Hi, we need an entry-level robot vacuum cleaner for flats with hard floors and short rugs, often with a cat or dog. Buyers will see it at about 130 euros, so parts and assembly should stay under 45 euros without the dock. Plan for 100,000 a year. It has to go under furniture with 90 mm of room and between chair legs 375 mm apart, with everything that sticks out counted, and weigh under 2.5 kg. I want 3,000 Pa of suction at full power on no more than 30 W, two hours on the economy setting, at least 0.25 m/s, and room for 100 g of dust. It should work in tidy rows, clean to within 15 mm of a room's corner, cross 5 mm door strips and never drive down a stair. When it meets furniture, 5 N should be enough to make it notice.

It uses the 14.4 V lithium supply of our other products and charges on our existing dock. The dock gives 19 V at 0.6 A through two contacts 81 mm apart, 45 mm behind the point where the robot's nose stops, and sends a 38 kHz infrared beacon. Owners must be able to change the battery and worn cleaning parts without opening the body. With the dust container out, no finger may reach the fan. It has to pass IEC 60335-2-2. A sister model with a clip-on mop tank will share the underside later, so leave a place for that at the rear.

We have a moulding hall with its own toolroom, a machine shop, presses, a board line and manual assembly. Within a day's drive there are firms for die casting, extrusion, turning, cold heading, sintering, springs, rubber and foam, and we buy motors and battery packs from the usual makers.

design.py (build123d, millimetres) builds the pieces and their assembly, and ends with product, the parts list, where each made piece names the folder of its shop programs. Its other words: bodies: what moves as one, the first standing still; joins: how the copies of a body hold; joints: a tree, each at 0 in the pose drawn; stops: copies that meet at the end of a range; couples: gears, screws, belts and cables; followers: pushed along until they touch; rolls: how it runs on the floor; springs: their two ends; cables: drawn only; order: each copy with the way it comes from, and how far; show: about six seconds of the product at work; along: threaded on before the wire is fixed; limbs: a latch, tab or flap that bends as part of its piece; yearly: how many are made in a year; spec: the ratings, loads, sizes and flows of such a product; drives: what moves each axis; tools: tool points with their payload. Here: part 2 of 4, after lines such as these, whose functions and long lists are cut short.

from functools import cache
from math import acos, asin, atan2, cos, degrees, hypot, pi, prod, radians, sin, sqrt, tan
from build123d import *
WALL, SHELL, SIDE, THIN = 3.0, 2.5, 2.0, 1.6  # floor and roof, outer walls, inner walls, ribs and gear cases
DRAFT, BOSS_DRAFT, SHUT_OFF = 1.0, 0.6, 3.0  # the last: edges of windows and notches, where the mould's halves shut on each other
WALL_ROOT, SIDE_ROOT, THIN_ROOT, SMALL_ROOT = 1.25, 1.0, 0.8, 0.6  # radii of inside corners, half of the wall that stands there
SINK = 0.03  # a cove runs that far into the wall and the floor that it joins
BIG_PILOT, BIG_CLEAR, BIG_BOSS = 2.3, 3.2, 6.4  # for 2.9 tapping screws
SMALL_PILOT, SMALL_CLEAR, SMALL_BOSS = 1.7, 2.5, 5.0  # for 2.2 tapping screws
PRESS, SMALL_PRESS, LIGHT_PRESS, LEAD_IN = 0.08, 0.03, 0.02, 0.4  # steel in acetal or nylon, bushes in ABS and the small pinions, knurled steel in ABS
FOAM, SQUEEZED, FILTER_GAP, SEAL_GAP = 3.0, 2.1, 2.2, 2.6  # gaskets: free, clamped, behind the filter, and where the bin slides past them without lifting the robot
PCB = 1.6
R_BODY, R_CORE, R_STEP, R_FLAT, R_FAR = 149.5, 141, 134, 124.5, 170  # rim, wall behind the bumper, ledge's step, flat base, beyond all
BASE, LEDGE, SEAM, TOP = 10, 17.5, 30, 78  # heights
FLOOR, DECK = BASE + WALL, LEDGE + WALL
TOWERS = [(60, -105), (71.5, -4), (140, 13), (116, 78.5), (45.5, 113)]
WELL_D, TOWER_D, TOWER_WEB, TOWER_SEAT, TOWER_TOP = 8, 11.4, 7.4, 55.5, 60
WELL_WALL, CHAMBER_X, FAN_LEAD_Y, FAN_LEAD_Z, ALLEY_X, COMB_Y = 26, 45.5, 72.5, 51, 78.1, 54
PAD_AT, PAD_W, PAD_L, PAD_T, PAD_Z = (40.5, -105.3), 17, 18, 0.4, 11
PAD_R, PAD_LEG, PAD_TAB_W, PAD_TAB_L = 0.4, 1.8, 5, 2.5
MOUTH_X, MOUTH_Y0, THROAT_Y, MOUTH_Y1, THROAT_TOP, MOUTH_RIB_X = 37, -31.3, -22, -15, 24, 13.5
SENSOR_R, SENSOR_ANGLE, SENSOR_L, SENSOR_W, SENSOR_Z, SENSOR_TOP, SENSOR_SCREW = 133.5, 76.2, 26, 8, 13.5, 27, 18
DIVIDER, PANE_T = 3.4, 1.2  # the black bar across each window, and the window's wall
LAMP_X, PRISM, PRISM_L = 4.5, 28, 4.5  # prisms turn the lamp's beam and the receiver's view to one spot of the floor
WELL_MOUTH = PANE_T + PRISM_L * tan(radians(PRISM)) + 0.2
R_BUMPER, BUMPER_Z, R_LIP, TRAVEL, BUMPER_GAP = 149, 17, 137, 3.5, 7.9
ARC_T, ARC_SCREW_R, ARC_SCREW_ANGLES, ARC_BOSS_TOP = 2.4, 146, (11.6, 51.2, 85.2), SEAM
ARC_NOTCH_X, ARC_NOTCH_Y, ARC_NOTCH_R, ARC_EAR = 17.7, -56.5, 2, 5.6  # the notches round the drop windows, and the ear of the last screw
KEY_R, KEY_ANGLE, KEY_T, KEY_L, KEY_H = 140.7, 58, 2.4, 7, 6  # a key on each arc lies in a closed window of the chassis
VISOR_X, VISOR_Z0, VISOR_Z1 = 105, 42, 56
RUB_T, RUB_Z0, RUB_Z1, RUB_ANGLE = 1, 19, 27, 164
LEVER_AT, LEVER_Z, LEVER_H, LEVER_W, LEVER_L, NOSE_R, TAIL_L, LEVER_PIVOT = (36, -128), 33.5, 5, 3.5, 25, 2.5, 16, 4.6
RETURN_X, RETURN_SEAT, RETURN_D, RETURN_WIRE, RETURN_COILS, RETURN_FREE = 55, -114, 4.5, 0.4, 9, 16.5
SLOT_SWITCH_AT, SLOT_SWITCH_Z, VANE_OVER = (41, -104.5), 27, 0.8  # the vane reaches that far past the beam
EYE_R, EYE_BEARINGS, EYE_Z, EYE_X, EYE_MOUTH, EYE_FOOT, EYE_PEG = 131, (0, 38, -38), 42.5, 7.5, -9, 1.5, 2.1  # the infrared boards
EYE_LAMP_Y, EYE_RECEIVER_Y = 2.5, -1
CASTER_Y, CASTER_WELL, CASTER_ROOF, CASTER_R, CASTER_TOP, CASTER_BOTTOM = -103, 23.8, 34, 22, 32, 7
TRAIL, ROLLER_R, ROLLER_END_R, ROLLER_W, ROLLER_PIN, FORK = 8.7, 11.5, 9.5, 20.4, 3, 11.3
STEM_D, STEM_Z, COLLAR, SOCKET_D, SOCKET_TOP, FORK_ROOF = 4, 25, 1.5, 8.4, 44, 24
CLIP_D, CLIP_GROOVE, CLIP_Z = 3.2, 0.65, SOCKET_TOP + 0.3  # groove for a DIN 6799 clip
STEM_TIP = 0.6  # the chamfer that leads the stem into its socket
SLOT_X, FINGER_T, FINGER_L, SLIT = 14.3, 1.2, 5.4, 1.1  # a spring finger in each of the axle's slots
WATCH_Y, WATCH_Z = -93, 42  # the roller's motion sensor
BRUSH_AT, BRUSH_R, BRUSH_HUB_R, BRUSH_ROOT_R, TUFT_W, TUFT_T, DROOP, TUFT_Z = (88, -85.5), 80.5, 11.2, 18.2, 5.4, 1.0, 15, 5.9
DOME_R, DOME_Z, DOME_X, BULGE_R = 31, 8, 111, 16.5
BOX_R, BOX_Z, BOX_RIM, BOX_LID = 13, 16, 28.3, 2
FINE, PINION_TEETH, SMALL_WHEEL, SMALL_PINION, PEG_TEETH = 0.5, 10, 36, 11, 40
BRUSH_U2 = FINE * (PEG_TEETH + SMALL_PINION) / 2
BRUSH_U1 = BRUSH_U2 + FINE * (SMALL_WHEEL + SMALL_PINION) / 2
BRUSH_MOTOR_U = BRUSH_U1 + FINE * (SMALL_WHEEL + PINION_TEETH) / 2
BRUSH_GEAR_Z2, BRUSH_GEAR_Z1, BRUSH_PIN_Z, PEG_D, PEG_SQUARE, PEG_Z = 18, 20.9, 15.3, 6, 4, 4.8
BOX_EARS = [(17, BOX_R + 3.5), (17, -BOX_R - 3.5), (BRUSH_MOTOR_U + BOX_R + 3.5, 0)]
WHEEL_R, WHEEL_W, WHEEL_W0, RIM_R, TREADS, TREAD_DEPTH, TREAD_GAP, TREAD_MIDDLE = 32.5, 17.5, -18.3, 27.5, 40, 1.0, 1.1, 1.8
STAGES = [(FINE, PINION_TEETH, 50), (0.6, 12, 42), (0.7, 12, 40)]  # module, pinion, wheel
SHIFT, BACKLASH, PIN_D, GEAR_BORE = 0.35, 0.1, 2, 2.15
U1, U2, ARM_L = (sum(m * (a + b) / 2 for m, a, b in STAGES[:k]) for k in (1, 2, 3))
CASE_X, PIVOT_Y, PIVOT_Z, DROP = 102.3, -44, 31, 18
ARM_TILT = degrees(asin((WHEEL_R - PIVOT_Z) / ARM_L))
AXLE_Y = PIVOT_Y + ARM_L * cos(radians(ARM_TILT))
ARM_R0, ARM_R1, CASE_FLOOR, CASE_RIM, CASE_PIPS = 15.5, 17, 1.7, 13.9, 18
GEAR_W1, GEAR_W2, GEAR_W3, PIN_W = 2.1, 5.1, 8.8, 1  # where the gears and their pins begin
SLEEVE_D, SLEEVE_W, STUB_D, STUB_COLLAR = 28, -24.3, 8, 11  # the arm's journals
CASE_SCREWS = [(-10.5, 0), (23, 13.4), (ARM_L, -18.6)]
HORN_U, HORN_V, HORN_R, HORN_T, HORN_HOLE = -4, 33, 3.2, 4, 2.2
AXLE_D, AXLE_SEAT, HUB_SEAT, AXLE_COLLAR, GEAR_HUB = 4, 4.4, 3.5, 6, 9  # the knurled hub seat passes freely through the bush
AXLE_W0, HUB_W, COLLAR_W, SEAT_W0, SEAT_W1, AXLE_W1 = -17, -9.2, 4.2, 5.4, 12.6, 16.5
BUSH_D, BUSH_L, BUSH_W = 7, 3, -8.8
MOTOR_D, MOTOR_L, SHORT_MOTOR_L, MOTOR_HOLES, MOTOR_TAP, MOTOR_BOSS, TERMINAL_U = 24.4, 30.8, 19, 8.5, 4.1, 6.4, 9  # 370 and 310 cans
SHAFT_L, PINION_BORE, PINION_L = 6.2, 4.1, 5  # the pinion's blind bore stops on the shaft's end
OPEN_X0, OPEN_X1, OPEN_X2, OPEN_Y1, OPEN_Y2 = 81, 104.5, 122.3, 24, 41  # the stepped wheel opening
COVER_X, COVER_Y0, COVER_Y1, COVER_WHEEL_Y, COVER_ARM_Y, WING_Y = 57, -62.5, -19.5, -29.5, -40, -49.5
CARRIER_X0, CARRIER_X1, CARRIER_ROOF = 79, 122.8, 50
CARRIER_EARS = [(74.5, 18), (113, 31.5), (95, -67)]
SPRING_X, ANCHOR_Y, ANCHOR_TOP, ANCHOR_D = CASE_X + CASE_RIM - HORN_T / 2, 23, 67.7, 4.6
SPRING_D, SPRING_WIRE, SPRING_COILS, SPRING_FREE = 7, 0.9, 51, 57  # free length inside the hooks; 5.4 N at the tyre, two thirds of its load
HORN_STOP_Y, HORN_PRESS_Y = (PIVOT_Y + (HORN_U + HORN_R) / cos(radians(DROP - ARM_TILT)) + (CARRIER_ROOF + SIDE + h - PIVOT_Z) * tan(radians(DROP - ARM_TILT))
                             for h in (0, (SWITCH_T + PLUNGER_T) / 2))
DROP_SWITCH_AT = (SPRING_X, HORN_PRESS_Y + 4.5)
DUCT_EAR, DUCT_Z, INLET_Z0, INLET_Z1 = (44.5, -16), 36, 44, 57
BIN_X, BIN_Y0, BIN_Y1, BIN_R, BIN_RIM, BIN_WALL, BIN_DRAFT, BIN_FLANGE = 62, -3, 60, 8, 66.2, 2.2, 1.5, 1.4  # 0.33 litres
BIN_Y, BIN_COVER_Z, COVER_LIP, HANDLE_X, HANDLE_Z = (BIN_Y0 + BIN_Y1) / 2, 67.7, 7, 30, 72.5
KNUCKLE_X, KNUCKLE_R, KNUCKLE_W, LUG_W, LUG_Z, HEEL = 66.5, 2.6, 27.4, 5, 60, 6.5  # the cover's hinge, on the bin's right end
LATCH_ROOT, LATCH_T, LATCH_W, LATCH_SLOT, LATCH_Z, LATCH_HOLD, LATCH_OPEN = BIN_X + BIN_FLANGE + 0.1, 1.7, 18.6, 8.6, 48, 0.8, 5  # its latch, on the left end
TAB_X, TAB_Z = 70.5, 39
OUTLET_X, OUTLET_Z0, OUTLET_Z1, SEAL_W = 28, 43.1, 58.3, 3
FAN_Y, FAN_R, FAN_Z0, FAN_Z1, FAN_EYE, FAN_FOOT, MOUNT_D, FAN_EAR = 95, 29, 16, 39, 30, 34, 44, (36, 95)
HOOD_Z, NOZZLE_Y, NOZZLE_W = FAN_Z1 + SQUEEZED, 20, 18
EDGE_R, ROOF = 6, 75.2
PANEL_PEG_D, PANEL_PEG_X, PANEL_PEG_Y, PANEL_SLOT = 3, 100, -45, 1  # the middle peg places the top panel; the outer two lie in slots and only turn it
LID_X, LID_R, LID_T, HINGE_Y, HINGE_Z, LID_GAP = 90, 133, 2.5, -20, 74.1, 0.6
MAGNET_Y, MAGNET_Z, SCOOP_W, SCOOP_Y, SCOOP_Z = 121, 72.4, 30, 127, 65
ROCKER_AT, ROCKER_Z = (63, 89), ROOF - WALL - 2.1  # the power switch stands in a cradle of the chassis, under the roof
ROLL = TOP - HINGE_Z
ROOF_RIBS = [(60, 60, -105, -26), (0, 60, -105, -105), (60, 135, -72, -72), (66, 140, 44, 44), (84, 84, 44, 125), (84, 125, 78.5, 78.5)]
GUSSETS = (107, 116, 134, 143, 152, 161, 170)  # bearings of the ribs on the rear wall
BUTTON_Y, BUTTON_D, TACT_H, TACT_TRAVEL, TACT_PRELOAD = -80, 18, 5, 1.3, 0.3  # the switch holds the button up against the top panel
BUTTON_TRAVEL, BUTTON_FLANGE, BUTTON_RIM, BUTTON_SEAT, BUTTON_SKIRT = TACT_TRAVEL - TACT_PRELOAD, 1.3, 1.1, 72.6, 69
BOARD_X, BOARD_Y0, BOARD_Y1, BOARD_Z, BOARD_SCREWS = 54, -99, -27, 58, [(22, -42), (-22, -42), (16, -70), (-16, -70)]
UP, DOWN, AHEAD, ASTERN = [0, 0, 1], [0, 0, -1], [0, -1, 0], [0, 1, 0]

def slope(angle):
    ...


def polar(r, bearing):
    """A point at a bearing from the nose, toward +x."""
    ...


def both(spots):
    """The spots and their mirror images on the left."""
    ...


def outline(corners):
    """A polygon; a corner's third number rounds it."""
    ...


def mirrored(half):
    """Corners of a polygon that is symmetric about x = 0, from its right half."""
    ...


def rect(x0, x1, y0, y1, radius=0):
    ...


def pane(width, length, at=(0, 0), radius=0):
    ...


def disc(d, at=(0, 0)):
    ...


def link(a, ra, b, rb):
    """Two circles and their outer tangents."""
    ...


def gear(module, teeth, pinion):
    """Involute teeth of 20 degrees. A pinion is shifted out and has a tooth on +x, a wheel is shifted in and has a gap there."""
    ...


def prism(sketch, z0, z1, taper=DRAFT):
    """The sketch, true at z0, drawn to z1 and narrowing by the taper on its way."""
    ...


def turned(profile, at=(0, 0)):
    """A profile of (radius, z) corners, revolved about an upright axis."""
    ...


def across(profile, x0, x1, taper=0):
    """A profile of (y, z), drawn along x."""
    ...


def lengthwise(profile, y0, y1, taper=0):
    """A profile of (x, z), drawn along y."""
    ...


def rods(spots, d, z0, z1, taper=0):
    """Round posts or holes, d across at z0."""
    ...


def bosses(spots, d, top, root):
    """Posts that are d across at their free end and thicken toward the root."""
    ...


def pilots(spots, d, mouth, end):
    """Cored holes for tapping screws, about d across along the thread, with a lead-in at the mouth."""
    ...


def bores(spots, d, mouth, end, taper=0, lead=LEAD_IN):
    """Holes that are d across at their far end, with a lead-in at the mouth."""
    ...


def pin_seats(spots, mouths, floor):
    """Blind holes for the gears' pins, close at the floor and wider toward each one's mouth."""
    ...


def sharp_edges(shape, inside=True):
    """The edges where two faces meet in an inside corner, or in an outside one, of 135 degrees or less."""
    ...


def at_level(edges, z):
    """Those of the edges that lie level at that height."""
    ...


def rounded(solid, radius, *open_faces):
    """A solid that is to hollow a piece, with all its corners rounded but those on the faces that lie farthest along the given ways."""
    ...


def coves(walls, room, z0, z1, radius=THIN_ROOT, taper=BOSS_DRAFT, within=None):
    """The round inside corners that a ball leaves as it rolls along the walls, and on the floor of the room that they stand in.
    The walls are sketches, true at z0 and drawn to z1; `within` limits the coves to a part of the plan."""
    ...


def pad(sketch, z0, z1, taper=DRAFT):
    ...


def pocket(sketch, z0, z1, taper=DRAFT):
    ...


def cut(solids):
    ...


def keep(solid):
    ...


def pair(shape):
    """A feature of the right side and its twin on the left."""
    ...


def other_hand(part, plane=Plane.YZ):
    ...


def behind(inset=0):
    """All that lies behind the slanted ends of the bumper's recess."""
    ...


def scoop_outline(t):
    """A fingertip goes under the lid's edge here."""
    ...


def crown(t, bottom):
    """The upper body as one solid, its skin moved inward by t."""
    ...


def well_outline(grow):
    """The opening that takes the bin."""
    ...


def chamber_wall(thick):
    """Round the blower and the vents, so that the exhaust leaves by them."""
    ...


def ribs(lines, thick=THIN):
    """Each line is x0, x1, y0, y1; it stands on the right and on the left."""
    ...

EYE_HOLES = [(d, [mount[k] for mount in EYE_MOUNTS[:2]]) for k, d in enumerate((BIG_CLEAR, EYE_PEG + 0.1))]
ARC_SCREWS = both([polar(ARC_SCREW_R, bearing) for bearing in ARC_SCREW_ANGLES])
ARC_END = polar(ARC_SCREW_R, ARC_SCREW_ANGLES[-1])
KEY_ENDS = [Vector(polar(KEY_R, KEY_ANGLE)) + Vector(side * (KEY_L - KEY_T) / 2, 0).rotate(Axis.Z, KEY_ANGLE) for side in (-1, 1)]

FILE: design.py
def make_charging_pad(folded=True):
    """A channel whose two tabs pass through the base and are folded over inside it."""
    leg, outer, over = PAD_L / 2, PAD_R + PAD_T, WALL + 0.05
    with BuildPart() as contact:
        channel = outline(mirrored([(leg, PAD_LEG), (leg - PAD_T, PAD_LEG), (leg - PAD_T, 0, PAD_R)])[1:5] + [(-leg, PAD_LEG), (-leg, -PAD_T, outer), (leg, -PAD_T, outer), (leg, PAD_LEG)])
        add(across(channel, -PAD_W / 2, PAD_W / 2))
        reach = leg - outer - PAD_TAB_L
        tab = outline([(leg, PAD_LEG), (leg, over + PAD_T, outer), (reach, over + PAD_T), (reach, over), (leg - PAD_T, over, PAD_R), (leg - PAD_T, PAD_LEG)])
        straight = rect(leg - PAD_T, leg, PAD_LEG, PAD_LEG + tab.area / PAD_T)
        add([across(side, -PAD_TAB_W / 2, PAD_TAB_W / 2) for side in pair(tab if folded else straight)])
    return contact.part


def make_drop_window():
    """A clear cup. Its floor is two panes, parted by a slot for the holder's black bar, and each carries a prism."""
    height, bar, inner = DECK - SENSOR_Z, DIVIDER / 2 + 0.1, SENSOR_W - 2 * PANE_T
    with BuildPart() as window:
        pad(pane(SENSOR_L, SENSOR_W, radius=1), height, 0, BOSS_DRAFT)
        pad(pane(SENSOR_L + 2.2, 4.6), height - 1.3, height, 0)
        pocket(pane(SENSOR_L - 2 * PANE_T, inner, radius=0.8), height, PANE_T, BOSS_DRAFT)
        near, far, rise = LAMP_X - PRISM_L / 2, LAMP_X + PRISM_L / 2, PRISM_L * slope(PRISM)
        add(pair(lengthwise(outline([(near, PANE_T), (far, PANE_T), (near + 0.05, PANE_T + rise)]), -inner / 2, inner / 2)))
        pocket(pane(2 * bar, inner - 0.2), PANE_T, 0, 0)
    return window.part


def make_drop_holder():
    """Black: lamp and receiver each look down a well of their own, and a bar between them passes through the window."""
    deck, top, inner = DECK - SENSOR_Z, SENSOR_TOP - SENSOR_Z, SENSOR_W - 2 * PANE_T - 0.3
    wells = both([(LAMP_X, 0)])
    with BuildPart() as holder:
        pad(pane(SENSOR_L + 2, 7, radius=1), deck, top, BOSS_DRAFT)
        pad(pane(2 * LAMP_X + 5.4, inner, radius=0.5), deck, WELL_MOUTH, BOSS_DRAFT)
        pad(pane(DIVIDER, inner - 0.1), WELL_MOUTH, 0, BOSS_DRAFT)
        cut([rounded(prism(pane(4.8, 4.8, at), top, deck + 1.1, BOSS_DRAFT), SMALL_ROOT, UP) for at in wells + both([(SENSOR_L / 2 - 2.5, 0)])])
        pocket(pane(2, 4.8, radius=SMALL_ROOT), top, deck + 1.1, BOSS_DRAFT)
        pocket(pane(1.8, 3, radius=SMALL_ROOT), deck + 1.1, WELL_MOUTH + 1.1, BOSS_DRAFT)
        cut(rods(wells, 3, WELL_MOUTH, top))
    return holder.part


EYE_CELLS = ((EYE_X, 4.6, EYE_LAMP_Y + 1.3, 4.3), (-EYE_X, 7, EYE_RECEIVER_Y + 1.8, 8.3))  # middle, width, rear end and height of the two tunnels


def eye_tunnel(x, width, back, height, t=0):
    """A tunnel, or with t the wall round it."""
    block = prism(rect(x - width / 2 - t, x + width / 2 + t, EYE_MOUTH - 1, back + t), 0, height + t, BOSS_DRAFT)
    return (rounded(block, SMALL_ROOT + t, DOWN, AHEAD) & prism(rect(-R_FAR, R_FAR, EYE_MOUTH, R_FAR), 0, SEAM, SHUT_OFF)).solid()


def make_eye_hood():
    """Black: a tunnel for the lamp and one for the receiver, so that neither sees the other in the bumper's window."""
    wall = 1.1
    with BuildPart() as hood:
        pad(outline([(-EYE_X, EYE_MOUTH), (EYE_X, EYE_MOUTH), (EYE_X, 2), (3.5, 2), (3.5, 9, 2), (-EYE_X + 0.5, 9, 2), (-EYE_X + 0.5, 1)]), 0, EYE_FOOT, SHUT_OFF)
        add([eye_tunnel(*cell, wall) for cell in EYE_CELLS])
        fillet(at_level(sharp_edges(hood), EYE_FOOT), SMALL_ROOT)
        cut([eye_tunnel(*cell) for cell in EYE_CELLS])
        cut([rod for d, spots in EYE_HOLES for rod in rods(spots, d, 0, EYE_FOOT)])
    return hood.part


# ---------------------------------------------------------------- Bumper
def bumper_r(z, inset=0):
    return R_BUMPER - (z - BUMPER_Z) * slope(DRAFT) - inset


def bumper_ring(outer, inner, z0, z1):
    """A band of the bumper's wall, between two depths under its face."""
    return turned([(bumper_r(z0, inner), z0), (bumper_r(z0, outer), z0), (bumper_r(z1, outer), z1), (bumper_r(z1, inner), z1)])


def bumper_room():
    """The hollow under the bumper's lip."""
    return [(bumper_r(BUMPER_Z - 5, SHELL), BUMPER_Z - 5), (bumper_r(TOP - SHELL, SHELL), TOP - SHELL, 2), (R_LIP, TOP - SIDE)]


def visor_opening():
    return lengthwise(rect(-VISOR_X, VISOR_X, VISOR_Z0, VISOR_Z1, 3), -R_BODY - 1, -92) & bumper_ring(-0.5, 8, VISOR_Z0 - 1, VISOR_Z1 + 1)


@cache
def make_bumper():
    with BuildPart() as bumper:
        add(turned([(R_BUMPER - SHELL, BUMPER_Z), (R_BUMPER, BUMPER_Z), (bumper_r(TOP), TOP, 4.5), (R_LIP, TOP), *bumper_room()[:0:-1]]))
        pocket(behind(-BUMPER_GAP), BUMPER_Z, TOP + 1, -DRAFT)
        add(rods(ARC_SCREWS, SMALL_BOSS, ARC_BOSS_TOP, BUMPER_Z, BOSS_DRAFT))
        cut(pilots(ARC_SCREWS, SMALL_PILOT, BUMPER_Z, ARC_BOSS_TOP - 2.5))
        cut(visor_opening())  # for the infrared window
    return bumper.part


def make_bumper_window():
    with BuildPart() as window:
        pane_outline = rect(0.1 - VISOR_X, VISOR_X - 0.1, VISOR_Z0 + 0.1, VISOR_Z1 - 0.1, 2.9)
        add(bumper_ring(0.1, SHELL + 0.5, VISOR_Z0 - 3, VISOR_Z1 + 3) & lengthwise(pane_outline, -99, -R_BODY, BOSS_DRAFT))
        sector = outline(mirrored([polar(R_CORE - 10, 48), polar(R_FAR, 48), polar(R_FAR + 10, 15)]))
        add(bumper_ring(SHELL + 0.06, SHELL + 1.35, VISOR_Z0 - 2, VISOR_Z1 + 2) & prism(sector, VISOR_Z0 - 3, VISOR_Z1 + 3, 0))
    return window.part


def make_rubbing_strip():
    with BuildPart() as strip:
        with BuildSketch(Plane.YZ) as section:
            with Locations((-bumper_r(RUB_Z0) - RUB_T / 2, (RUB_Z0 + RUB_Z1) / 2)):
                Rectangle(RUB_T, RUB_Z1 - RUB_Z0)
        revolve(section.sketch.rotate(Axis.Z, -RUB_ANGLE / 2), Axis.Z, RUB_ANGLE)
    return strip.part


@cache
def make_right_arc():
    """Closes the bumper from below and slides under the chassis's ledge, where its key holds the bumper on."""
    screws, notch = ARC_SCREWS[::2], 2 * (R_CORE + TRAVEL - 0.3)
    band = (disc(2 * R_BUMPER) - disc(2 * (R_STEP + TRAVEL))) & rect(0.1, R_FAR, -R_FAR, 20)
    band -= [disc(notch) & rect(-5, ARC_NOTCH_X, -R_FAR, 0), disc(notch) & rect(100, R_FAR, ARC_NOTCH_Y, 20), disc(42, (BRUSH_AT[0], BRUSH_AT[1] - 1))]
    band += (Pos(*ARC_END) * outline([(-7.1, 10), (-7.7, -2.8, 2), (-3, -ARC_EAR), (5, -ARC_EAR), (5, 10)])) & disc(2 * R_BUMPER)
    band = (band - behind(-BUMPER_GAP)).face()
    corners = [v for v in band.vertices() if min(abs(v.X - ARC_NOTCH_X), abs(v.Y - ARC_NOTCH_Y)) < 0.01]
    band = band.fillet_2d(ARC_NOTCH_R, corners)
    with BuildPart() as arc:
        pad(band, BUMPER_Z - ARC_T, BUMPER_Z, 0)
        pad(link(KEY_ENDS[0], KEY_T / 2, KEY_ENDS[1], KEY_T / 2), BUMPER_Z, BUMPER_Z + KEY_H, BOSS_DRAFT)
        chamfer(arc.edges().group_by(Axis.Z)[-1], LEAD_IN)
        cut(rods(screws, 4.4, BUMPER_Z - ARC_T, BUMPER_Z - 1.1) + rods(screws, SMALL_CLEAR, BASE, BUMPER_Z))
    return arc.part


def make_left_arc():
    return other_hand(make_right_arc())


def make_bumper_lever():
    """A bell crank: its nose bears on the bumper, its vane lies in the optical switch."""
    reach = bumper_r(LEVER_Z + LEVER_H / 2, SHELL) - NOSE_R
    nose = (LEVER_L, -sqrt(reach ** 2 - (LEVER_AT[0] + LEVER_L) ** 2) - LEVER_AT[1])
    vane = rect(0, SLOT_SWITCH_AT[0] - LEVER_AT[0] + VANE_OVER, TAIL_L - 0.6, TAIL_L + 0.6)
    with BuildPart() as lever:
        with BuildSketch():
            Circle(4)
            add([rect(0, LEVER_L + 1, -LEVER_W / 2, LEVER_W / 2, 1), disc(2 * NOSE_R, nose), rect(-1.5, 1.5, 0, TAIL_L + 0.6), vane])
            Circle(LEVER_PIVOT / 2 + 0.1, mode=Mode.SUBTRACT)
        extrude(amount=LEVER_H / 2, both=True)
        add(lengthwise(disc(RETURN_D - 2 * RETURN_WIRE - 0.6, (RETURN_X - LEVER_AT[0], 0)), 0, LEVER_W / 2 + 3))
        cut(rods([nose], 1.6, -LEVER_H, LEVER_H))
    return lever.part


def coil(d, wire, length):
    with BuildPart() as spring:
        with BuildSketch():
            Circle(d / 2)
            Circle(d / 2 - wire, mode=Mode.SUBTRACT)
        extrude(amount=length)
    return spring.part


RETURN_L = RETURN_SEAT - LEVER_AT[1] - LEVER_W / 2


def make_lever_spring():
    return coil(RETURN_D, RETURN_WIRE, RETURN_L)


# ---------------------------------------------------------------- Top shell and lid
def shell_notches():
    """Open toward the seam: for the levers, the infrared boards and the two ducts."""
    notch = lambda width, depth, y, top, bottom: prism(pane(width, depth, (0, y)), top, bottom, -SHUT_OFF)
    front = [Rot(Z=bearing) * notch(25.7, 6.2, 1.3 - R_CORE, VISOR_Z1 - 1, SEAM - 1) for bearing in EYE_BEARINGS]
    levers = pair(Rot(Z=23.7) * notch(22.4, 7.4, 1.3 - R_CORE, LEVER_Z + 4, SEAM - 1))
    return front + levers + [notch(86.5, 6.5, BIN_Y0 - 2.5, INLET_Z1 + 6, DECK), notch(68.5, 5.5, BIN_Y1 + 2.8, OUTLET_Z1 + 6, DECK)]


def niche_outlines(t):
    """Room for the bin's hinge on the right and its latch on the left. Neither fits the other's, so a reversed bin stands proud."""
    hinge_side = rect(BIN_X - 2, KNUCKLE_X + HEEL + 1 + t, BIN_Y - KNUCKLE_W / 2 - LUG_W - 1.5 - t, BIN_Y + KNUCKLE_W / 2 + LUG_W + 1.5 + t, 2 + t)
    latch_side = rect(-TAB_X - 3.5 - t, 2 - BIN_X, BIN_Y - LATCH_W / 2 - 2 - t, BIN_Y + LATCH_W / 2 + 2 + t, 2 + t)
    return [hinge_side, latch_side]


def niches(t):
    return [rounded(prism(side, ROOF, z - 2 - t), SIDE_ROOT + t, UP) for side, z in zip(niche_outlines(t), (LUG_Z, TAB_Z))]


def shell_coves():
    """Under the roof along the front wall, the bin's well, the blower's chamber, the inner bosses and the scoop, and up the two corners behind the bumper."""
    front = disc(2 * R_FAR) - disc(2 * (R_CORE - SHELL - (ROOF - SEAM) * slope(DRAFT)))
    walls = [front, well_outline(SHELL), *niche_outlines(SHELL), chamber_wall(1.8), *(disc(BIG_BOSS + 0.1, at) for at in both(TOWERS[:2] + TOWERS[4:]))]
    room, flat = prism(disc(2 * R_FAR), ROOF - WALL, SEAM, 0), disc(2 * R_FAR) - (behind(SHELL) - disc(2 * (LID_R + WALL)))
    rear = (disc(2 * (R_BODY - SHELL + SINK)) & behind(SHELL - SINK)).face()
    corners = rear.vertices().group_by(Axis.X)
    upright = prism([pane(4, 4, tuple(ends[0])) for ends in (corners[0], corners[-1])], SEAM, ROOF, 0) - prism(rear.fillet_2d(WALL_ROOT + 0.5, corners[0] + corners[-1]), SEAM, TOP)
    return [coves(walls, room, ROOF, TOWER_TOP + 0.2, WALL_ROOT, DRAFT, flat), coves([scoop_outline(WALL)], room, TOP, ROOF - 2 * WALL, WALL_ROOT, 3, flat), upright]


def roof_seats(t):
    """Sunk into the roof from above: the button's guide, and the dish round the power switch."""
    return [*rods([(0, BUTTON_Y)], BUTTON_D + 3.6 + 2 * t, ROOF, BUTTON_SEAT - t), *bores([(0, BUTTON_Y)], BUTTON_D + 0.3 + 2 * t, BUTTON_SEAT, BUTTON_SKIRT, BOSS_DRAFT),
            prism(pane(19 + 2 * t, 25 + 2 * t, ROCKER_AT, 2), ROOF, ROOF - WALL + 1.2 - t, 2)]


@cache
def make_top_shell():
    ceiling, boss_end = ROOF - WALL, TOWER_SEAT + WALL
    with BuildPart() as inside:  # what hangs from the roof
        pad(well_outline(SHELL), ROOF, WELL_WALL + 0.3)
        add(niches(SHELL))
        fillet(sharp_edges(inside), WALL_ROOT)
        add(rods([(0, BUTTON_Y)], BUTTON_D + 6.4, ROOF, BUTTON_SKIRT, DRAFT))
        pad(chamber_wall(1.8), ROOF, TOWER_TOP + 0.2, BOSS_DRAFT)
        pad(ribs(ROOF_RIBS), TOP, ceiling - 4, BOSS_DRAFT)
        pad([Rot(Z=side * bearing) * rect(-0.95, 0.95, -R_BODY, 7 - R_BODY) for bearing in GUSSETS for side in (1, -1)], TOP, SEAM + 2, 0.5)
        add(bosses(both(TOWERS), BIG_BOSS - 0.2, boss_end, TOP) + rods([(0, MAGNET_Y)], 10, MAGNET_Z - 1, MAGNET_Z - 4.8, DRAFT))
        pad([pane(12, 6, (x, HINGE_Y)) for x in (LID_X + 6, -LID_X - 6)], ROOF, HINGE_Z - 3)
        for cove in shell_coves():
            add(cove.solids())
        keep(crown(WALL / 2, DECK))
    with BuildPart() as shell:
        add(crown(0, SEAM))
        cut(crown(WALL, SEAM - 2))
        add(inside.part)
        pocket(well_outline(0), ROOF, DECK)
        pocket([pane(9.4, PIN_D + 0.2, (x, HINGE_Y)) for x in (LID_X + 3.7, -LID_X - 3.7)], HINGE_Z - PIN_D / 2 - 0.05, TOP, 0)  # grooves for the hinge pins
        cut(shell_notches() + niches(0) + roof_seats(0))
        cut(pilots(both(TOWERS), BIG_PILOT, boss_end, ceiling) + rods([(0, MAGNET_Y)], 6.1, MAGNET_Z - 3, ROOF))
        hole = PANEL_PEG_D + 0.2
        pocket([disc(hole, (0, PANEL_PEG_Y)), *pair(link((PANEL_PEG_X - PANEL_SLOT, PANEL_PEG_Y), hole / 2, (PANEL_PEG_X + PANEL_SLOT, PANEL_PEG_Y), hole / 2))], ceiling - 1, TOP, 0)
        pocket(pane(12.6, 18.6, ROCKER_AT), ROOF, ceiling - 1, 0)  # its rim traps the switch's bezel
    return shell.part


def make_top_panel():
    """The glossy plate round the lid. It shuts the hinge pins into their grooves and the button into its guide."""
    with BuildPart() as panel:
        pad(disc(2 * LID_R) & (rect(-R_FAR, R_FAR, -R_FAR, 92) - rect(-LID_X - 0.3, LID_X + 0.3, HINGE_Y - ROLL - LID_GAP, R_FAR)), ROOF, TOP, 0)
        add(rods([(x, PANEL_PEG_Y) for x in (-PANEL_PEG_X, 0, PANEL_PEG_X)], PANEL_PEG_D, ROOF, ROOF - 2.5))
        cut(rods([(0, BUTTON_Y)], BUTTON_D + 0.4, ROOF, TOP))
    return panel.part


def make_lid():
    under = TOP - LID_T
    with BuildPart() as lid:
        pad(rect(-LID_X, LID_X, HINGE_Y, R_FAR) & disc(2 * LID_R), under, TOP, 0)
        add(across(disc(2 * ROLL, (HINGE_Y, HINGE_Z)) & rect(HINGE_Y - ROLL, HINGE_Y, under, TOP), -LID_X, LID_X))
        knuckle = link((HINGE_Y, HINGE_Z), 2.3, (HINGE_Y, HINGE_Z + 3), 2.5) & rect(HINGE_Y - ROLL, HINGE_Y + ROLL, 0, under)
        add(pair(across(knuckle, LID_X - 9.5, LID_X)))
        pad(rect(9 - LID_X, LID_X - 9, HINGE_Y - 0.9, HINGE_Y + 0.9), under, HINGE_Z - ROLL - 0.1)  # pushed past its stop, the lid leans with this rib on the trough's wall
        cut(pair(across(disc(PIN_D - LIGHT_PRESS, (HINGE_Y, HINGE_Z)), LID_X - 8.2, LID_X)))
        add(rods([(0, MAGNET_Y)], 9, under, MAGNET_Z + 0.2, DRAFT))
        cut(rods([(0, MAGNET_Y)], 6.1, MAGNET_Z, MAGNET_Z + 3))
    return lid.part


def make_button():
    """Its stem works the switch on the main board and carries the lamp's light up."""
    r, flange, foot, skirt = BUTTON_D / 2, ROOF - BUTTON_FLANGE, BOARD_Z + PCB + TACT_H - TACT_PRELOAD, BUTTON_SKIRT - 0.5
    with BuildPart() as button:
        add(turned([(0, foot), (1.6, foot), (1.8, TOP - 1.7), (r - 1.6, TOP - 1.7), (r - 1.5, skirt), (r - 0.45, skirt), (r - 0.06, skirt + LEAD_IN), (r, flange),
                    (r + BUTTON_RIM, flange), (r + BUTTON_RIM, ROOF), (r, ROOF), (r - 0.06, TOP, 0.8), (0, TOP)]))
    return button.part

# ---------------------------------------------------------------- Caster
def caster_bowl(t):
    """Rows of height, half width, half length and setback."""
    rows = [(CASTER_TOP + t / 2, CASTER_R, CASTER_R, 0), (24, 21.4, 21, 0.4), (15 + t / 2, 20.2, 17.8, 2.8), (CASTER_BOTTOM + t, 18, 12.5, 7.4)]
    return Solid.make_loft([Wire([Edge.make_ellipse(a - t + 0.01, b - t, Plane(origin=(0, y, z)))]) for z, a, b, y in rows])


def fork_room(t):
    barrel = disc(2 * (30 + t), (0, TRAIL - ROLLER_R - 1.8 + 30))
    return rounded(prism(rect(-FORK - t, FORK + t, -CASTER_R, CASTER_R + 5) & barrel, CASTER_BOTTOM - 1, FORK_ROOF + t, BOSS_DRAFT), THIN_ROOT + t, DOWN)


def clip_blocks(t):
    """What stays solid round the axle's slots and round the spring fingers."""
    front = TRAIL - ROLLER_PIN / 2 - FINGER_T - SLIT
    return [prism(rect(-CASTER_R - 1, CASTER_R + 1, TRAIL - ROLLER_PIN / 2 - t, CASTER_R + 1), 0, ROLLER_R + ROLLER_PIN / 2 + t),
            prism(rect(-SLOT_X - SLIT - t, SLOT_X + SLIT + t, front - t, TRAIL + t), 0, ROLLER_R + FINGER_L + t)]


def make_caster_carrier():
    pin, root = ROLLER_PIN / 2, ROLLER_R + FINGER_L
    with BuildPart() as carrier:
        add(caster_bowl(0))
        cut(caster_bowl(SIDE) - fork_room(THIN) - clip_blocks(THIN))
        add(rods([(0, 0)], 8, CASTER_TOP, FORK_ROOF + 0.5, -BOSS_DRAFT))
        fillet(at_level(sharp_edges(carrier), FORK_ROOF + THIN), THIN_ROOT)
        cut([fork_room(0), *bores([(0, 0)], STEM_D - PRESS, CASTER_TOP, FORK_ROOF - 1)])
        clip = outline(mirrored([(2.3, CASTER_BOTTOM - 0.5), (pin - 0.18, ROLLER_R - 1.4), (pin - 0.18, ROLLER_R)])) + disc(ROLLER_PIN + 0.06, (0, ROLLER_R))
        cut(across(Pos(TRAIL, 0) * clip, -SLOT_X, SLOT_X))
        face = TRAIL - pin - 0.03  # slits free each front jaw as a finger: the roller pulls out with about 20 N
        room = prism(rect(-SLOT_X - SLIT, SLOT_X + SLIT, face - FINGER_T - SLIT, face + SLIT), CASTER_BOTTOM - 1, root, BOSS_DRAFT)
        cut(room - prism(rect(-SLOT_X, SLOT_X, face - FINGER_T, face), ROLLER_R - 3, root, 0) - prism(rect(-SLOT_X, SLOT_X, face - FINGER_T, TRAIL), ROLLER_R - 3, ROLLER_R, 0))
        pocket(pane(14, 6, (0, WATCH_Y - CASTER_Y), 1), FORK_ROOF - 1, FORK_ROOF + 3, 0)  # the motion sensor looks through it
    return carrier.part


def make_caster_roller():
    half, hub = ROLLER_W / 2, FORK - 0.4
    with BuildPart() as roller:
        with BuildSketch(Plane.XZ):
            with BuildLine():
                ThreePointArc((ROLLER_END_R, -half), (ROLLER_R, 0), (ROLLER_END_R, half))
                end = [(ROLLER_END_R - 1.6, half), (ROLLER_END_R - 1.8, 1.2), (3.6, 1.2), (3.4, hub), (ROLLER_PIN / 2 + 0.2, hub)]
                Polyline((ROLLER_END_R, half), *end, (ROLLER_PIN / 2 + 0.08, 0), *[(r, -z) for r, z in reversed(end)], (ROLLER_END_R, -half))
            make_face()
        revolve(axis=Axis.Z)
    return roller.part


def stem_profile():
    r, collar, top = STEM_D / 2, CASTER_TOP + COLLAR, CLIP_Z + 2.3
    return [(0, STEM_Z), (r - 0.3, STEM_Z), (r, STEM_Z + 0.5), (r, CASTER_TOP), (r + 1, CASTER_TOP), (r + 1.3, CASTER_TOP + 0.3), (r + 1.3, collar - 0.3), (r + 1, collar), (r, collar),
            (r, top - STEM_TIP), (r - STEM_TIP, top), (0, top)]


def make_caster_stem():
    with BuildPart() as stem:
        add(turned(stem_profile()))  # the knurl in the carrier is drawn plain
        pocket(disc(2 * STEM_D) - disc(CLIP_D), CLIP_Z, CLIP_Z + CLIP_GROOVE, 0)
    return stem.part


# ---------------------------------------------------------------- Wheel modules
def arm_outline(inset):
    return link((0, 0), ARM_R0 - inset, (ARM_L, 0), ARM_R1 - inset)


def case_outline():
    x, y = CASE_SCREWS[2]
    return arm_outline(0) + link((x, y), 3, (x, y + 2.5), 3.01)


@cache
def make_right_gear_case():
    axle, motor_screws = [(ARM_L, 0)], [(0, MOTOR_HOLES), (0, -MOTOR_HOLES)]
    with BuildPart() as case:
        pad(case_outline(), CASE_RIM, 0, BOSS_DRAFT)
        horn = link((HORN_U, HORN_V), HORN_R, (HORN_U, 10), HORN_R) + outline([(HORN_U - 7, 10), (HORN_U, 10), (HORN_U, HORN_V), (HORN_U - HORN_R + 0.3, HORN_V)])
        pad(horn, CASE_RIM, CASE_RIM - HORN_T, BOSS_DRAFT)
        cut(rounded(prism(arm_outline(THIN), CASE_RIM, CASE_FLOOR, BOSS_DRAFT), THIN_ROOT, UP))
        bore, step = MOTOR_D / 2 + 0.1, CARRIER_X0 + SIDE + 0.5 - CASE_X
        sleeve = turned([(bore - 1, CASE_FLOOR / 2), (bore - 1, 0), (bore, 0, THIN_ROOT), (bore + 0.25, SLEEVE_W), (SLEEVE_D / 2 - 0.04, SLEEVE_W), (SLEEVE_D / 2, step), (SLEEVE_D / 2 + 0.7, step),
                         (SLEEVE_D / 2 + 1, 0, THIN_ROOT), (ARM_R1, 0), (ARM_R1, CASE_FLOOR / 2)])
        add(sleeve & prism(arm_outline(0), CASE_RIM, SLEEVE_W - 1, BOSS_DRAFT))
        add(rods(axle, BUSH_D + 3.6, BUSH_W, 0, -BOSS_DRAFT))
        fillet(at_level(sharp_edges(case), 0), THIN_ROOT)
        add(rods(axle, 8, CASE_FLOOR, 4) + rods([(U1, 0)], 5, CASE_FLOOR, GEAR_W1 + 1.3) + rods([(U2, 0)], 4.4, CASE_FLOOR, GEAR_W2 - 0.2, DRAFT)
            + rods(CASE_SCREWS[:2], SMALL_BOSS - 0.6, CASE_RIM, CASE_FLOOR, -BOSS_DRAFT))
        pad([link(CASE_SCREWS[0], 0.8, (0.8 - ARM_R0, 0), 0.8)], CASE_FLOOR, CASE_RIM - 2, BOSS_DRAFT)
        cut(rods(axle, AXLE_D + 0.9, BUSH_W, CASE_RIM, BOSS_DRAFT) + bores(axle, BUSH_D - SMALL_PRESS, BUSH_W, BUSH_W + BUSH_L)
            + pin_seats([(U1, 0), (U2, 0)], (GEAR_W1 + 1.3, GEAR_W2 - 0.2), PIN_W - 0.05) + bores([(0, 0)], MOTOR_BOSS + 0.1, 0, CASE_FLOOR)
            + rods(motor_screws, 2.7, 0, CASE_FLOOR) + pilots(CASE_SCREWS, SMALL_PILOT, CASE_RIM, 4) + rods([(HORN_U, HORN_V)], HORN_HOLE, 0, CASE_RIM))
    return case.part


def make_left_gear_case():
    return other_hand(make_right_gear_case(), Plane.XZ)


@cache
def make_right_case_lid():
    axle, pins, face = [(ARM_L, 0)], [(U1, 0), (U2, 0)], CASE_RIM + THIN
    with BuildPart() as lid:
        pad(case_outline(), CASE_RIM, face, 0)
        lip = (arm_outline(THIN + 0.1) - arm_outline(THIN + 1.2)) & rect(-6, ARM_L - 16, -R_FAR, R_FAR)
        pad(lip - disc(5.4, CASE_SCREWS[1]), CASE_RIM, CASE_RIM - 1.2, 0)  # lapped joint
        add(rods(axle, BUSH_D + 3.6, CASE_RIM - 0.2, CASE_PIPS, DRAFT) + rods(pins, 5, CASE_RIM - 0.2, CASE_PIPS, DRAFT) + rods(pins[:1], 4.4, GEAR_W3 + 0.2, CASE_RIM, -BOSS_DRAFT)
            + rods([(0, 0)], STUB_COLLAR, face, CASE_PIPS, BOSS_DRAFT) + rods([(0, 0)], STUB_D, CASE_PIPS, CARRIER_X1 - CASE_X - 0.3, BOSS_DRAFT))
        cut(bores(axle, BUSH_D - SMALL_PRESS, CASE_RIM - 0.2, CASE_RIM - 0.2 + BUSH_L) + pin_seats(pins, (GEAR_W3 + 0.2, CASE_RIM - 0.2), PIN_W + 16.05)
            + rods(CASE_SCREWS, SMALL_CLEAR, CASE_RIM, face) + rods([(0, 0)], STUB_D - 3.2, face, CASE_PIPS + 5, -BOSS_DRAFT))
    return lid.part


def make_left_case_lid():
    return other_hand(make_right_case_lid(), Plane.XZ)


def make_motor_pinion():
    with BuildPart() as pinion:
        extrude(gear(FINE, PINION_TEETH, True), PINION_L)
        cut(bores([(0, 0)], PIN_D - SMALL_PRESS, 0, PINION_BORE, lead=0.3))
    return pinion.part


def web(root_r, hub_r, z0, z1):
    """The ring that cores a gear out between its hub and its rim."""
    return prism(disc(2 * (root_r - 1.6)) - disc(2 * hub_r), z0, z1, 0)


def make_first_gear():
    (module, _, teeth), (next_module, next_teeth, _) = STAGES[:2]
    with BuildPart() as idler:
        extrude(gear(next_module, next_teeth, True), GEAR_W3 - GEAR_W1)
        extrude(gear(module, teeth, False), 2.5)
        cut([web(module * (teeth / 2 - 1.6), 5.5, 1.7, 2.5), *rods([(0, 0)], 5.6, 0, 1.5)])
        cut(bores([(0, 0)], GEAR_BORE, 1.5, 10, lead=0.3))
    return idler.part


def make_second_gear():
    (module, _, teeth), (next_module, next_teeth, _) = STAGES[1:]
    with BuildPart() as idler:
        extrude(gear(next_module, next_teeth, True), CASE_RIM - 0.4 - GEAR_W2)
        extrude(gear(module, teeth, False), 3.2)
        cut([web(module * (teeth / 2 - 1.6), 3.5, 0, 1.2), *bores([(0, 0)], GEAR_BORE, 0, 10, lead=0.3)])
    return idler.part


def make_axle_gear():
    (module, _, teeth), width = STAGES[2], 4.5
    with BuildPart() as wheel:
        extrude(gear(module, teeth, False), width)
        cut([web(module * (teeth / 2 - 1.6), GEAR_HUB / 2, z, z + 1.2) for z in (0, width - 1.2)])
        add(rods([(0, 0)], GEAR_HUB, 0, SEAT_W0 - GEAR_W3, BOSS_DRAFT) + rods([(0, 0)], 7, width, width + 0.2))
        cut(bores([(0, 0)], AXLE_SEAT - PRESS, SEAT_W0 - GEAR_W3, 10))
    return wheel.part


def axle_profile():
    """The hub's blind bore stops on the end, the gear on the collar."""
    r, hub, seat, collar = AXLE_D / 2 - 0.02, HUB_SEAT / 2, AXLE_SEAT / 2, AXLE_COLLAR / 2
    return [(0, AXLE_W0), (hub - 0.3, AXLE_W0), (hub, AXLE_W0 + 0.6), (hub, HUB_W), (r, HUB_W + 0.3), (r, COLLAR_W), (collar - 0.3, COLLAR_W), (collar, COLLAR_W + 0.3), (collar, SEAT_W0 - 0.3),
            (collar - 0.3, SEAT_W0), (seat, SEAT_W0), (seat, SEAT_W1), (r, SEAT_W1 + 0.6), (r, AXLE_W1 - 0.4), (r - 0.4, AXLE_W1), (0, AXLE_W1)]


def make_axle():
    with BuildPart() as axle:
        add(turned(axle_profile()))  # the knurls under the wheel's hub and under the gear are drawn plain
    return axle.part


def make_bush(bore=AXLE_D + 0.02):
    r = BUSH_D / 2
    with BuildPart() as bush:
        add(turned([(bore / 2, 0), (r - 0.45, 0), (r - 0.2, 0.2), (r, 0.2), (r, BUSH_L - 0.2), (r - 0.2, BUSH_L - 0.2), (r - 0.45, BUSH_L), (bore / 2, BUSH_L)]))
    return bush.part


def rim_profile():
    """The hub's rim from its inner end to its outer, with the rib that keys the tyre."""
    half, end = WHEEL_W / 2, RIM_R - WHEEL_W / 2 * slope(DRAFT)
    return [(end, -half), (RIM_R, -1), (RIM_R + 1, -1), (RIM_R + 1, 1), (RIM_R, 1), (end, half)]


@cache
def make_wheel_hub():
    half, middle = WHEEL_W / 2, WHEEL_W0 + WHEEL_W / 2
    floor, nose = SIDE - half, HUB_W - middle
    with BuildPart() as hub:
        add(turned([(0, -half), *rim_profile(), (RIM_R - 1.8, half), (RIM_R - 2.1, floor), (7.9, floor), (7.7, nose + 3), (6.2, nose + 3), (6.1, floor),
                    (4.3, floor), (4.2, nose), (0, nose)]))
        cut(bores([(0, 0)], HUB_SEAT - PRESS, nose, AXLE_W0 - middle))
        with PolarLocations(0, 6):  # spokes
            add(prism(rect(7, RIM_R - 1.2, -0.75, 0.75), floor, nose + 2, BOSS_DRAFT))
    return hub.part


@cache
def make_tyre():
    half, root, shoulder = WHEEL_W / 2, WHEEL_R - TREAD_DEPTH, 0.25
    with BuildPart() as tyre:
        add(turned([*rim_profile(), (WHEEL_R - shoulder, half, 0.6), (WHEEL_R, TREAD_MIDDLE / 2), (root + 0.2, TREAD_MIDDLE / 2 - 0.2), (root + 0.2, 0.2 - TREAD_MIDDLE / 2),
                    (WHEEL_R, -TREAD_MIDDLE / 2), (WHEEL_R - shoulder, -half, 0.6)][::-1]))
        for side, phase in ((1, 0.25), (-1, 0.75)):
            with PolarLocations(0, TREADS, phase * 360 / TREADS):
                cut(prism(rect(root + 0.1, WHEEL_R + 1, -TREAD_GAP / 2, TREAD_GAP / 2), side * 0.2, side * (half + 1), -BOSS_DRAFT))
    return tyre.part


def carrier_outline(inset):
    return outline([(CARRIER_X0 + inset, COVER_Y0 + inset, 4 - inset), (CARRIER_X1 - inset, COVER_Y0 + inset), (CARRIER_X1 - inset, OPEN_Y1 + 2.8 - inset, 4 - inset),
                    (OPEN_X1 + 2.1 - inset, OPEN_Y1 + 2.8 - inset, 1 + inset), (OPEN_X1 + 2.1 - inset, OPEN_Y2 + 2.2 - inset, 4 - inset), (CARRIER_X0 + inset, OPEN_Y2 + 2.2 - inset, 4 - inset)])


def carrier_hood(t):
    """A flat roof over the arm and an arch over the tyre."""
    arch = across(disc(2 * (WHEEL_R + 2.5 + SIDE - t), (AXLE_Y, WHEEL_R)), 0, R_FAR) & prism(rect(CARRIER_X0 + t, OPEN_X1 + 2.1 - t, -R_FAR, R_FAR), DECK, TOP)
    arch, roof = (arch & prism(rect(0, R_FAR, -R_FAR, R_FAR), CARRIER_ROOF - 3, TOP, 0)).solid(), CARRIER_ROOF + SIDE - t
    if t:
        return rounded(prism(carrier_outline(t), DECK, roof), SIDE_ROOT, DOWN) + rounded(arch, SIDE_ROOT, DOWN)
    blank = prism(rect(0, R_FAR, -R_FAR, R_FAR), DECK, roof, 0) + arch
    return blank.fillet(SIDE_ROOT, sharp_edges(blank).filter_by(Axis.Y).sort_by(Axis.X)[-1:]) & prism(carrier_outline(0), DECK, TOP)


def carrier_slots():
    """Open below: the upper halves of the arm's two bearings, and the corner where the cover's outer screw stands."""
    seat = lambda d: across(link((PIVOT_Y, PIVOT_Z), d / 2 + 0.12, (PIVOT_Y, 0), d / 2 + 0.12 + PIVOT_Z * slope(SHUT_OFF)), 0, R_FAR)
    through = lambda x: prism(rect(x - 4, x + 4, -R_FAR, R_FAR), DECK - 1, CARRIER_ROOF, SHUT_OFF)
    return [(seat(SLEEVE_D) & through(CARRIER_X0 + 1)).solid(), (seat(STUB_D) & through(CARRIER_X1 - 1)).solid(),
            prism(rect(SPRING_X - HORN_T / 2 - 2.3, CARRIER_X1 + 2, COVER_Y0 - 2, PIVOT_Y - 7.5), DECK - 1, CARRIER_ROOF + SIDE, SHUT_OFF)]


DROP_SWITCH_SCREWS = [(DROP_SWITCH_AT[0] + side * 3.25, DROP_SWITCH_AT[1] + 1.2) for side in (1, -1)]


@cache
def make_right_carrier():
    roof, anchor, ledge = CARRIER_ROOF + SIDE, [(SPRING_X, ANCHOR_Y)], ANCHOR_TOP - SPRING_D - 0.9
    with BuildPart() as carrier:
        add(carrier_hood(0))
        pad([link(at, 3.5, Vector(at) + Vector(way) * 5, 3.6) for at, way in zip(CARRIER_EARS, ((1, 0), (0, -1), (0, 1)))], DECK, DECK + WALL, 0)
        cut(carrier_hood(SIDE))
        pad(rect(OPEN_X1, CASE_X + 16, AXLE_Y - 2, AXLE_Y + 2), CARRIER_ROOF + 0.5, WHEEL_R + ARM_R1, 0)  # the arm rides on it
        add(bosses(anchor, ANCHOR_D, ANCHOR_TOP, roof) + rods(anchor, 5.6, ledge + 0.3, roof, -4) + rods(DROP_SWITCH_SCREWS, SMALL_BOSS - 0.4, CARRIER_ROOF, CARRIER_ROOF - 2.2))
        gusset = outline([(ANCHOR_Y, roof - 0.5), (ANCHOR_Y, ledge), (ANCHOR_Y - 12, ledge), (ANCHOR_Y - 36, roof - 0.5)])
        half = SIDE / 2 - (ANCHOR_TOP - roof) * slope(DRAFT)
        section = outline(mirrored([(SIDE + SIDE_ROOT, roof - 1), (SIDE + SIDE_ROOT, roof), (SIDE / 2, roof, SIDE_ROOT), (half, ANCHOR_TOP)]))
        add(across(gusset, 0, R_FAR) & lengthwise(Pos(X=SPRING_X) * section, -R_FAR, R_FAR))  # takes the spring's pull into the roof
        cut(carrier_slots())
        pocket(rect(SPRING_X - HORN_T / 2 - 0.4, SPRING_X + HORN_T / 2 + 2, COVER_Y0, HORN_STOP_Y), CARRIER_ROOF - 1, roof, 0)
        cut(rods(CARRIER_EARS, BIG_CLEAR, DECK, DECK + WALL) + pilots(anchor, SMALL_PILOT, ANCHOR_TOP, CARRIER_ROOF + 1.2) + rods(DROP_SWITCH_SCREWS, SMALL_PILOT, CARRIER_ROOF - 3, roof))
    return carrier.part


def make_left_carrier():
    return other_hand(make_right_carrier())


HORN_EYE = Vector(HORN_U, HORN_V).rotate(Axis.Z, ARM_TILT) + Vector(PIVOT_Y, PIVOT_Z)
SPRING_Y0, SPRING_Y1 = HORN_EYE.X + HORN_R + 0.1, ANCHOR_Y - ANCHOR_D / 2 - 0.1
SPRING_SPAN = ANCHOR_Y + ANCHOR_D / 2 - HORN_EYE.X - HORN_HOLE / 2  # inside the hooks, which bear in the horn's eye and behind the post


def make_wheel_spring():
    return coil(SPRING_D, SPRING_WIRE, SPRING_Y1 - SPRING_Y0)


# ---------------------------------------------------------------- Side brushes
def box_outline(inset):
    return link((0, 0), BOX_R - inset, (BRUSH_MOTOR_U, 0), BOX_R - inset)


def box_flange():
    return box_outline(0) + [link((u, v), 3.3, (min(u, BRUSH_MOTOR_U), 0), 4.5) for u, v in BOX_EARS]


BRUSH_PINS = [(BRUSH_U2, 0), (BRUSH_U1, 0)]


def make_brush_case():
    floor = BOX_Z + THIN
    with BuildPart() as case:
        pad(box_outline(0), BOX_RIM - BOX_LID, BOX_Z)
        pad(box_flange(), BOX_RIM - BOX_LID, BOX_RIM, 0)
        pocket(box_outline(THIN), BOX_RIM, floor)
        add(rods([(0, 0)], 9.6, BOX_Z, DOME_Z + WALL + 1.7, DRAFT) + rods(BRUSH_PINS, 4.6, BRUSH_GEAR_Z2 - 0.2, BRUSH_PIN_Z - 1.1, BOSS_DRAFT) + rods(BRUSH_PINS[1:], 4.4, floor, BRUSH_GEAR_Z1 - 0.2, DRAFT))
        cut(rods([(0, 0)], PEG_D + 0.15, floor, DOME_Z, -BOSS_DRAFT) + pin_seats(BRUSH_PINS, (BRUSH_GEAR_Z2 - 0.2, BRUSH_GEAR_Z1 - 0.2), BRUSH_PIN_Z - 0.05)
            + rods(BOX_EARS, BIG_CLEAR, BOX_Z, BOX_RIM))
    return case.part


def make_brush_case_lid():
    top = BOX_RIM + BOX_LID
    with BuildPart() as lid:
        pad(box_flange(), BOX_RIM, top, 0)
        pad((box_outline(THIN + 0.1) - box_outline(THIN + 1.2)) & rect(-BOX_R, BRUSH_U1 - 7, -BOX_R, BOX_R), BOX_RIM, BOX_RIM - 1.2, 0)
        add(rods(BRUSH_PINS[:1], 4.2, BRUSH_GEAR_Z2 + 7.1, BOX_RIM, -BOSS_DRAFT) + rods(BRUSH_PINS[1:], 4.6, BRUSH_GEAR_Z1 + 7.1, BOX_RIM))
        cut(bores([(0, 0)], PEG_D - 1, BOX_RIM, top, lead=0.3) + pin_seats(BRUSH_PINS, (BRUSH_GEAR_Z2 + 7.1, BRUSH_GEAR_Z1 + 7.1), BRUSH_PIN_Z + 14.05) + rods(BOX_EARS, BIG_CLEAR, BOX_RIM, top)
            + rods([(BRUSH_MOTOR_U, 0)], MOTOR_BOSS + 0.1, BOX_RIM, top) + rods([(BRUSH_MOTOR_U, side * MOTOR_HOLES) for side in (1, -1)], 2.7, BOX_RIM, top))
    return lid.part


def make_brush_idler():
    with BuildPart() as idler:
        extrude(gear(FINE, SMALL_PINION, True), 4.4)
        extrude(Pos(Z=4.4) * gear(FINE, SMALL_WHEEL, False), 2.5)
        cut([web(FINE * (SMALL_WHEEL / 2 - 1.6), 3, 6.1, 6.9), *bores([(0, 0)], GEAR_BORE, 0, 10, lead=0.3)])
    return idler.part


CATCH_Z = 7  # the peg's groove and the hub's bead


def peg_catch(play):
    """Two ridges, one on each side of the square."""
    flat = PEG_SQUARE / 2
    ridge = outline([(flat + 0.3, CATCH_Z - 1.2 - play), (flat - 0.35 - play, CATCH_Z - 0.3 - play), (flat - 0.35 - play, CATCH_Z + 0.3 + play), (flat + 0.3, CATCH_Z + 1.2 + play)])
    return [across(side, -flat - 0.1, flat + 0.1) for side in pair(ridge)]


def make_peg_gear():
    shoulder, r = DOME_Z + WALL, PEG_D / 2
    with BuildPart() as peg:
        extrude(Pos(Z=BRUSH_GEAR_Z2) * gear(FINE, PEG_TEETH, False), 4)
        cut([web(FINE * (PEG_TEETH / 2 - 1.6), 4, z, z + 1) for z in (BRUSH_GEAR_Z2, BRUSH_GEAR_Z2 + 3)])
        add(turned([(0, shoulder), (r - 0.07, shoulder), (r, BOX_Z + THIN + 0.1), (4, BOX_Z + THIN + 0.1), (4, BRUSH_GEAR_Z2 + 0.5), (r, BRUSH_GEAR_Z2 + 0.5), (r - 0.1, BOX_RIM - 0.3),
                    (r - 0.6, BOX_RIM - 0.3), (r - 0.6, BOX_RIM + BOX_LID), (0, BOX_RIM + BOX_LID)]))
        pad(pane(PEG_SQUARE, PEG_SQUARE), shoulder, PEG_Z + 0.6, 0)
        pad(pane(PEG_SQUARE, PEG_SQUARE), PEG_Z + 0.6, PEG_Z, 35)
        cut(peg_catch(0.03) + rods([(0, 0)], 2.4, BOX_RIM + BOX_LID, shoulder + 1.2, BOSS_DRAFT))
    return peg.part


TUFT_ROOT, TUFT_TURNS = 10, [Rot(Z=turn) for turn in (0, 120, 240)]
TUFT_SEAT = Pos(TUFT_ROOT, 0, TUFT_Z) * Rot(Y=DROOP)


def free_tufts():
    """Straight, as they are moulded in: their tips would reach 12 below the floor."""
    return [turn * TUFT_SEAT * prism(rect(0, BRUSH_R - TUFT_ROOT, -TUFT_W / 2, TUFT_W / 2), -TUFT_T / 2, TUFT_T / 2, 0) for turn in TUFT_TURNS]


def make_tuft():
    """As it works: the floor bends it up, and its outer third lies flat."""
    leaves, lies = (TUFT_SEAT * Pos(X=BRUSH_ROOT_R + 0.5 - TUFT_ROOT)).position, TUFT_T / 2
    bend = 3 * (leaves.Z - lies) / slope(DROOP)
    with BuildPart() as tuft:
        with BuildLine() as path:
            Line(TUFT_SEAT.position, leaves)
            bent = Bezier(leaves, *[(leaves.X + bend * k / 3, 0, lies) for k in (1, 2, 3)])
            Line(bent @ 1, (BRUSH_R, 0, lies))
        with BuildSketch(Plane(TUFT_SEAT.position, (0, 1, 0), leaves - TUFT_SEAT.position)):
            Rectangle(TUFT_W, TUFT_T)
        sweep(path=path.wire())
    return tuft.part


@cache
def make_brush_hub():
    low, top = 2.4, DOME_Z - 0.6
    with BuildPart() as hub:
        add(turned([(0, low - 0.3), (6, low - 0.3, 20), (BRUSH_HUB_R, low + 0.9), (BRUSH_HUB_R, TUFT_Z), (BRUSH_HUB_R - 0.2, top), (4.4, top), (4.3, DOME_Z + WALL - 0.2), (0, DOME_Z + WALL - 0.2)]))
        with PolarLocations(0, 3):
            add(prism(outline([(8, -4.9), (BRUSH_ROOT_R, -3.4), (BRUSH_ROOT_R, 3.4), (8, 4.9)]), 0, top, 0) & TUFT_SEAT * prism(pane(40, 20), -1.5, 1.5, 0))
        add(Rot(Z=-60) * prism(pane(3.5, 1.8, (BRUSH_HUB_R, 0), 0.5), low + 1, top - 1.2, 0))  # the pip
        cut(prism(pane(PEG_SQUARE + 0.06, PEG_SQUARE + 0.06), PEG_Z - 0.2, BASE + 2, 0) - peg_catch(0))
        cut(free_tufts())
    return hub.part


def washer(outer, inner, thick):
    with BuildPart() as ring:
        with BuildSketch():
            Circle(outer / 2)
            Circle(inner / 2, mode=Mode.SUBTRACT)
        extrude(amount=thick)
    return ring.part


def make_felt_washer():
    return washer(13, PEG_D + 0.1, 2)


# ---------------------------------------------------------------- Air path
INLET_Z, OUTLET_Z = (INLET_Z0 + INLET_Z1) / 2, (OUTLET_Z0 + OUTLET_Z1) / 2
INLET, OUTLET = (2 * MOUTH_X, INLET_Z1 - INLET_Z0), (2 * OUTLET_X, OUTLET_Z1 - OUTLET_Z0)


def bin_wall(side, z, out=0):
    """A place on the bin's front (-1) or rear (1) wall: z points outward, y up."""
    y = BIN_Y + side * ((BIN_Y1 - BIN_Y0) / 2 - (BIN_RIM - z) * slope(BIN_DRAFT))
    return Plane((0, y, z), (-side, 0, 0), (0, side, -slope(BIN_DRAFT))).location * Pos(Z=out)


def bin_side(side, z):
    """All that lies on the bin's side of a duct's sealing face."""
    return bin_wall(side, z, SEAL_GAP) * prism(pane(150, 80), 0, -20, 0)


def inlet_bore():
    """The inlet duct's level leg, drawn toward the bin."""
    side = outline([(THROAT_Y + 0.2, INLET_Z0 + 0.25), (BIN_Y0, INLET_Z0), (BIN_Y0, INLET_Z1), (THROAT_Y + 0.2, INLET_Z1 - 0.25, 10)])
    bore = (across(side, -MOUTH_X - 1, MOUTH_X + 1) & lengthwise(pane(2 * MOUTH_X, 40, (0, INLET_Z)), BIN_Y0 + 1, THROAT_Y - 1, BOSS_DRAFT)).solid()
    return bore.fillet(SIDE_ROOT, bore.edges().filter_by(GeomType.ELLIPSE))


def under_inlet():
    """The room behind the inlet duct's upright leg and under its level one."""
    return rounded(prism(rect(-50, 50, MOUTH_Y1 + SIDE - 0.3, 10), THROAT_TOP - 1, INLET_Z0 - SIDE, SHUT_OFF), SIDE_ROOT, DOWN)


def make_inlet_duct():
    x, front = MOUTH_X + SIDE + 0.2, THROAT_Y - SIDE - 0.2
    with BuildPart() as duct:
        pad(rect(-x, x, front, BIN_Y0), DUCT_Z, INLET_Z1 + SIDE)
        keep(across(outline([(front - 0.01, DUCT_Z - 1), (10, DUCT_Z - 1), (10, INLET_Z1 + SIDE), (front + 0.45, INLET_Z1 + SIDE, 12)]), -50, 50))
        pad(rect(-x, x, front, BIN_Y0), DUCT_Z, THROAT_TOP)
        cut(under_inlet())
        pad(rect(-MOUTH_X - SEAL_W - 1.5, MOUTH_X + SEAL_W + 1.5, BIN_Y0 - 4.5, BIN_Y0), INLET_Z0 - SEAL_W - 0.5, INLET_Z1 + SEAL_W + 0.5)
        add(pair(prism(link(DUCT_EAR, 3.5, (MOUTH_X - 3, (THROAT_Y + MOUTH_Y1) / 2), 3.5), DUCT_Z, DUCT_Z + WALL, 0)))
        cut([bin_side(-1, INLET_Z), inlet_bore(), *rods(both([DUCT_EAR]), BIG_CLEAR, DUCT_Z, INLET_Z1)])
        pocket(rect(0.2 - MOUTH_X, MOUTH_X - 0.2, THROAT_Y + 0.1, MOUTH_Y1 - 0.1, 0.5), THROAT_TOP, INLET_Z0 + 1, BOSS_DRAFT)
    return duct.part


def hood_outline(grow):
    return outline(mirrored([(OUTLET_X + grow, BIN_Y1), (22 + grow, FAN_Y + 22 + grow, 20 + grow)]))


def hood_bore():
    """The fan duct's hollow, drawn toward the bin."""
    side = outline([(BIN_Y1, OUTLET_Z0), (FAN_Y + 30, OUTLET_Z0 + 0.7), (FAN_Y + 30, OUTLET_Z1 - 0.7), (BIN_Y1, OUTLET_Z1)])
    return rounded((across(side, -50, 50) & prism(hood_outline(0), HOOD_Z, TOP, 0)).solid(), SIDE_ROOT, AHEAD)
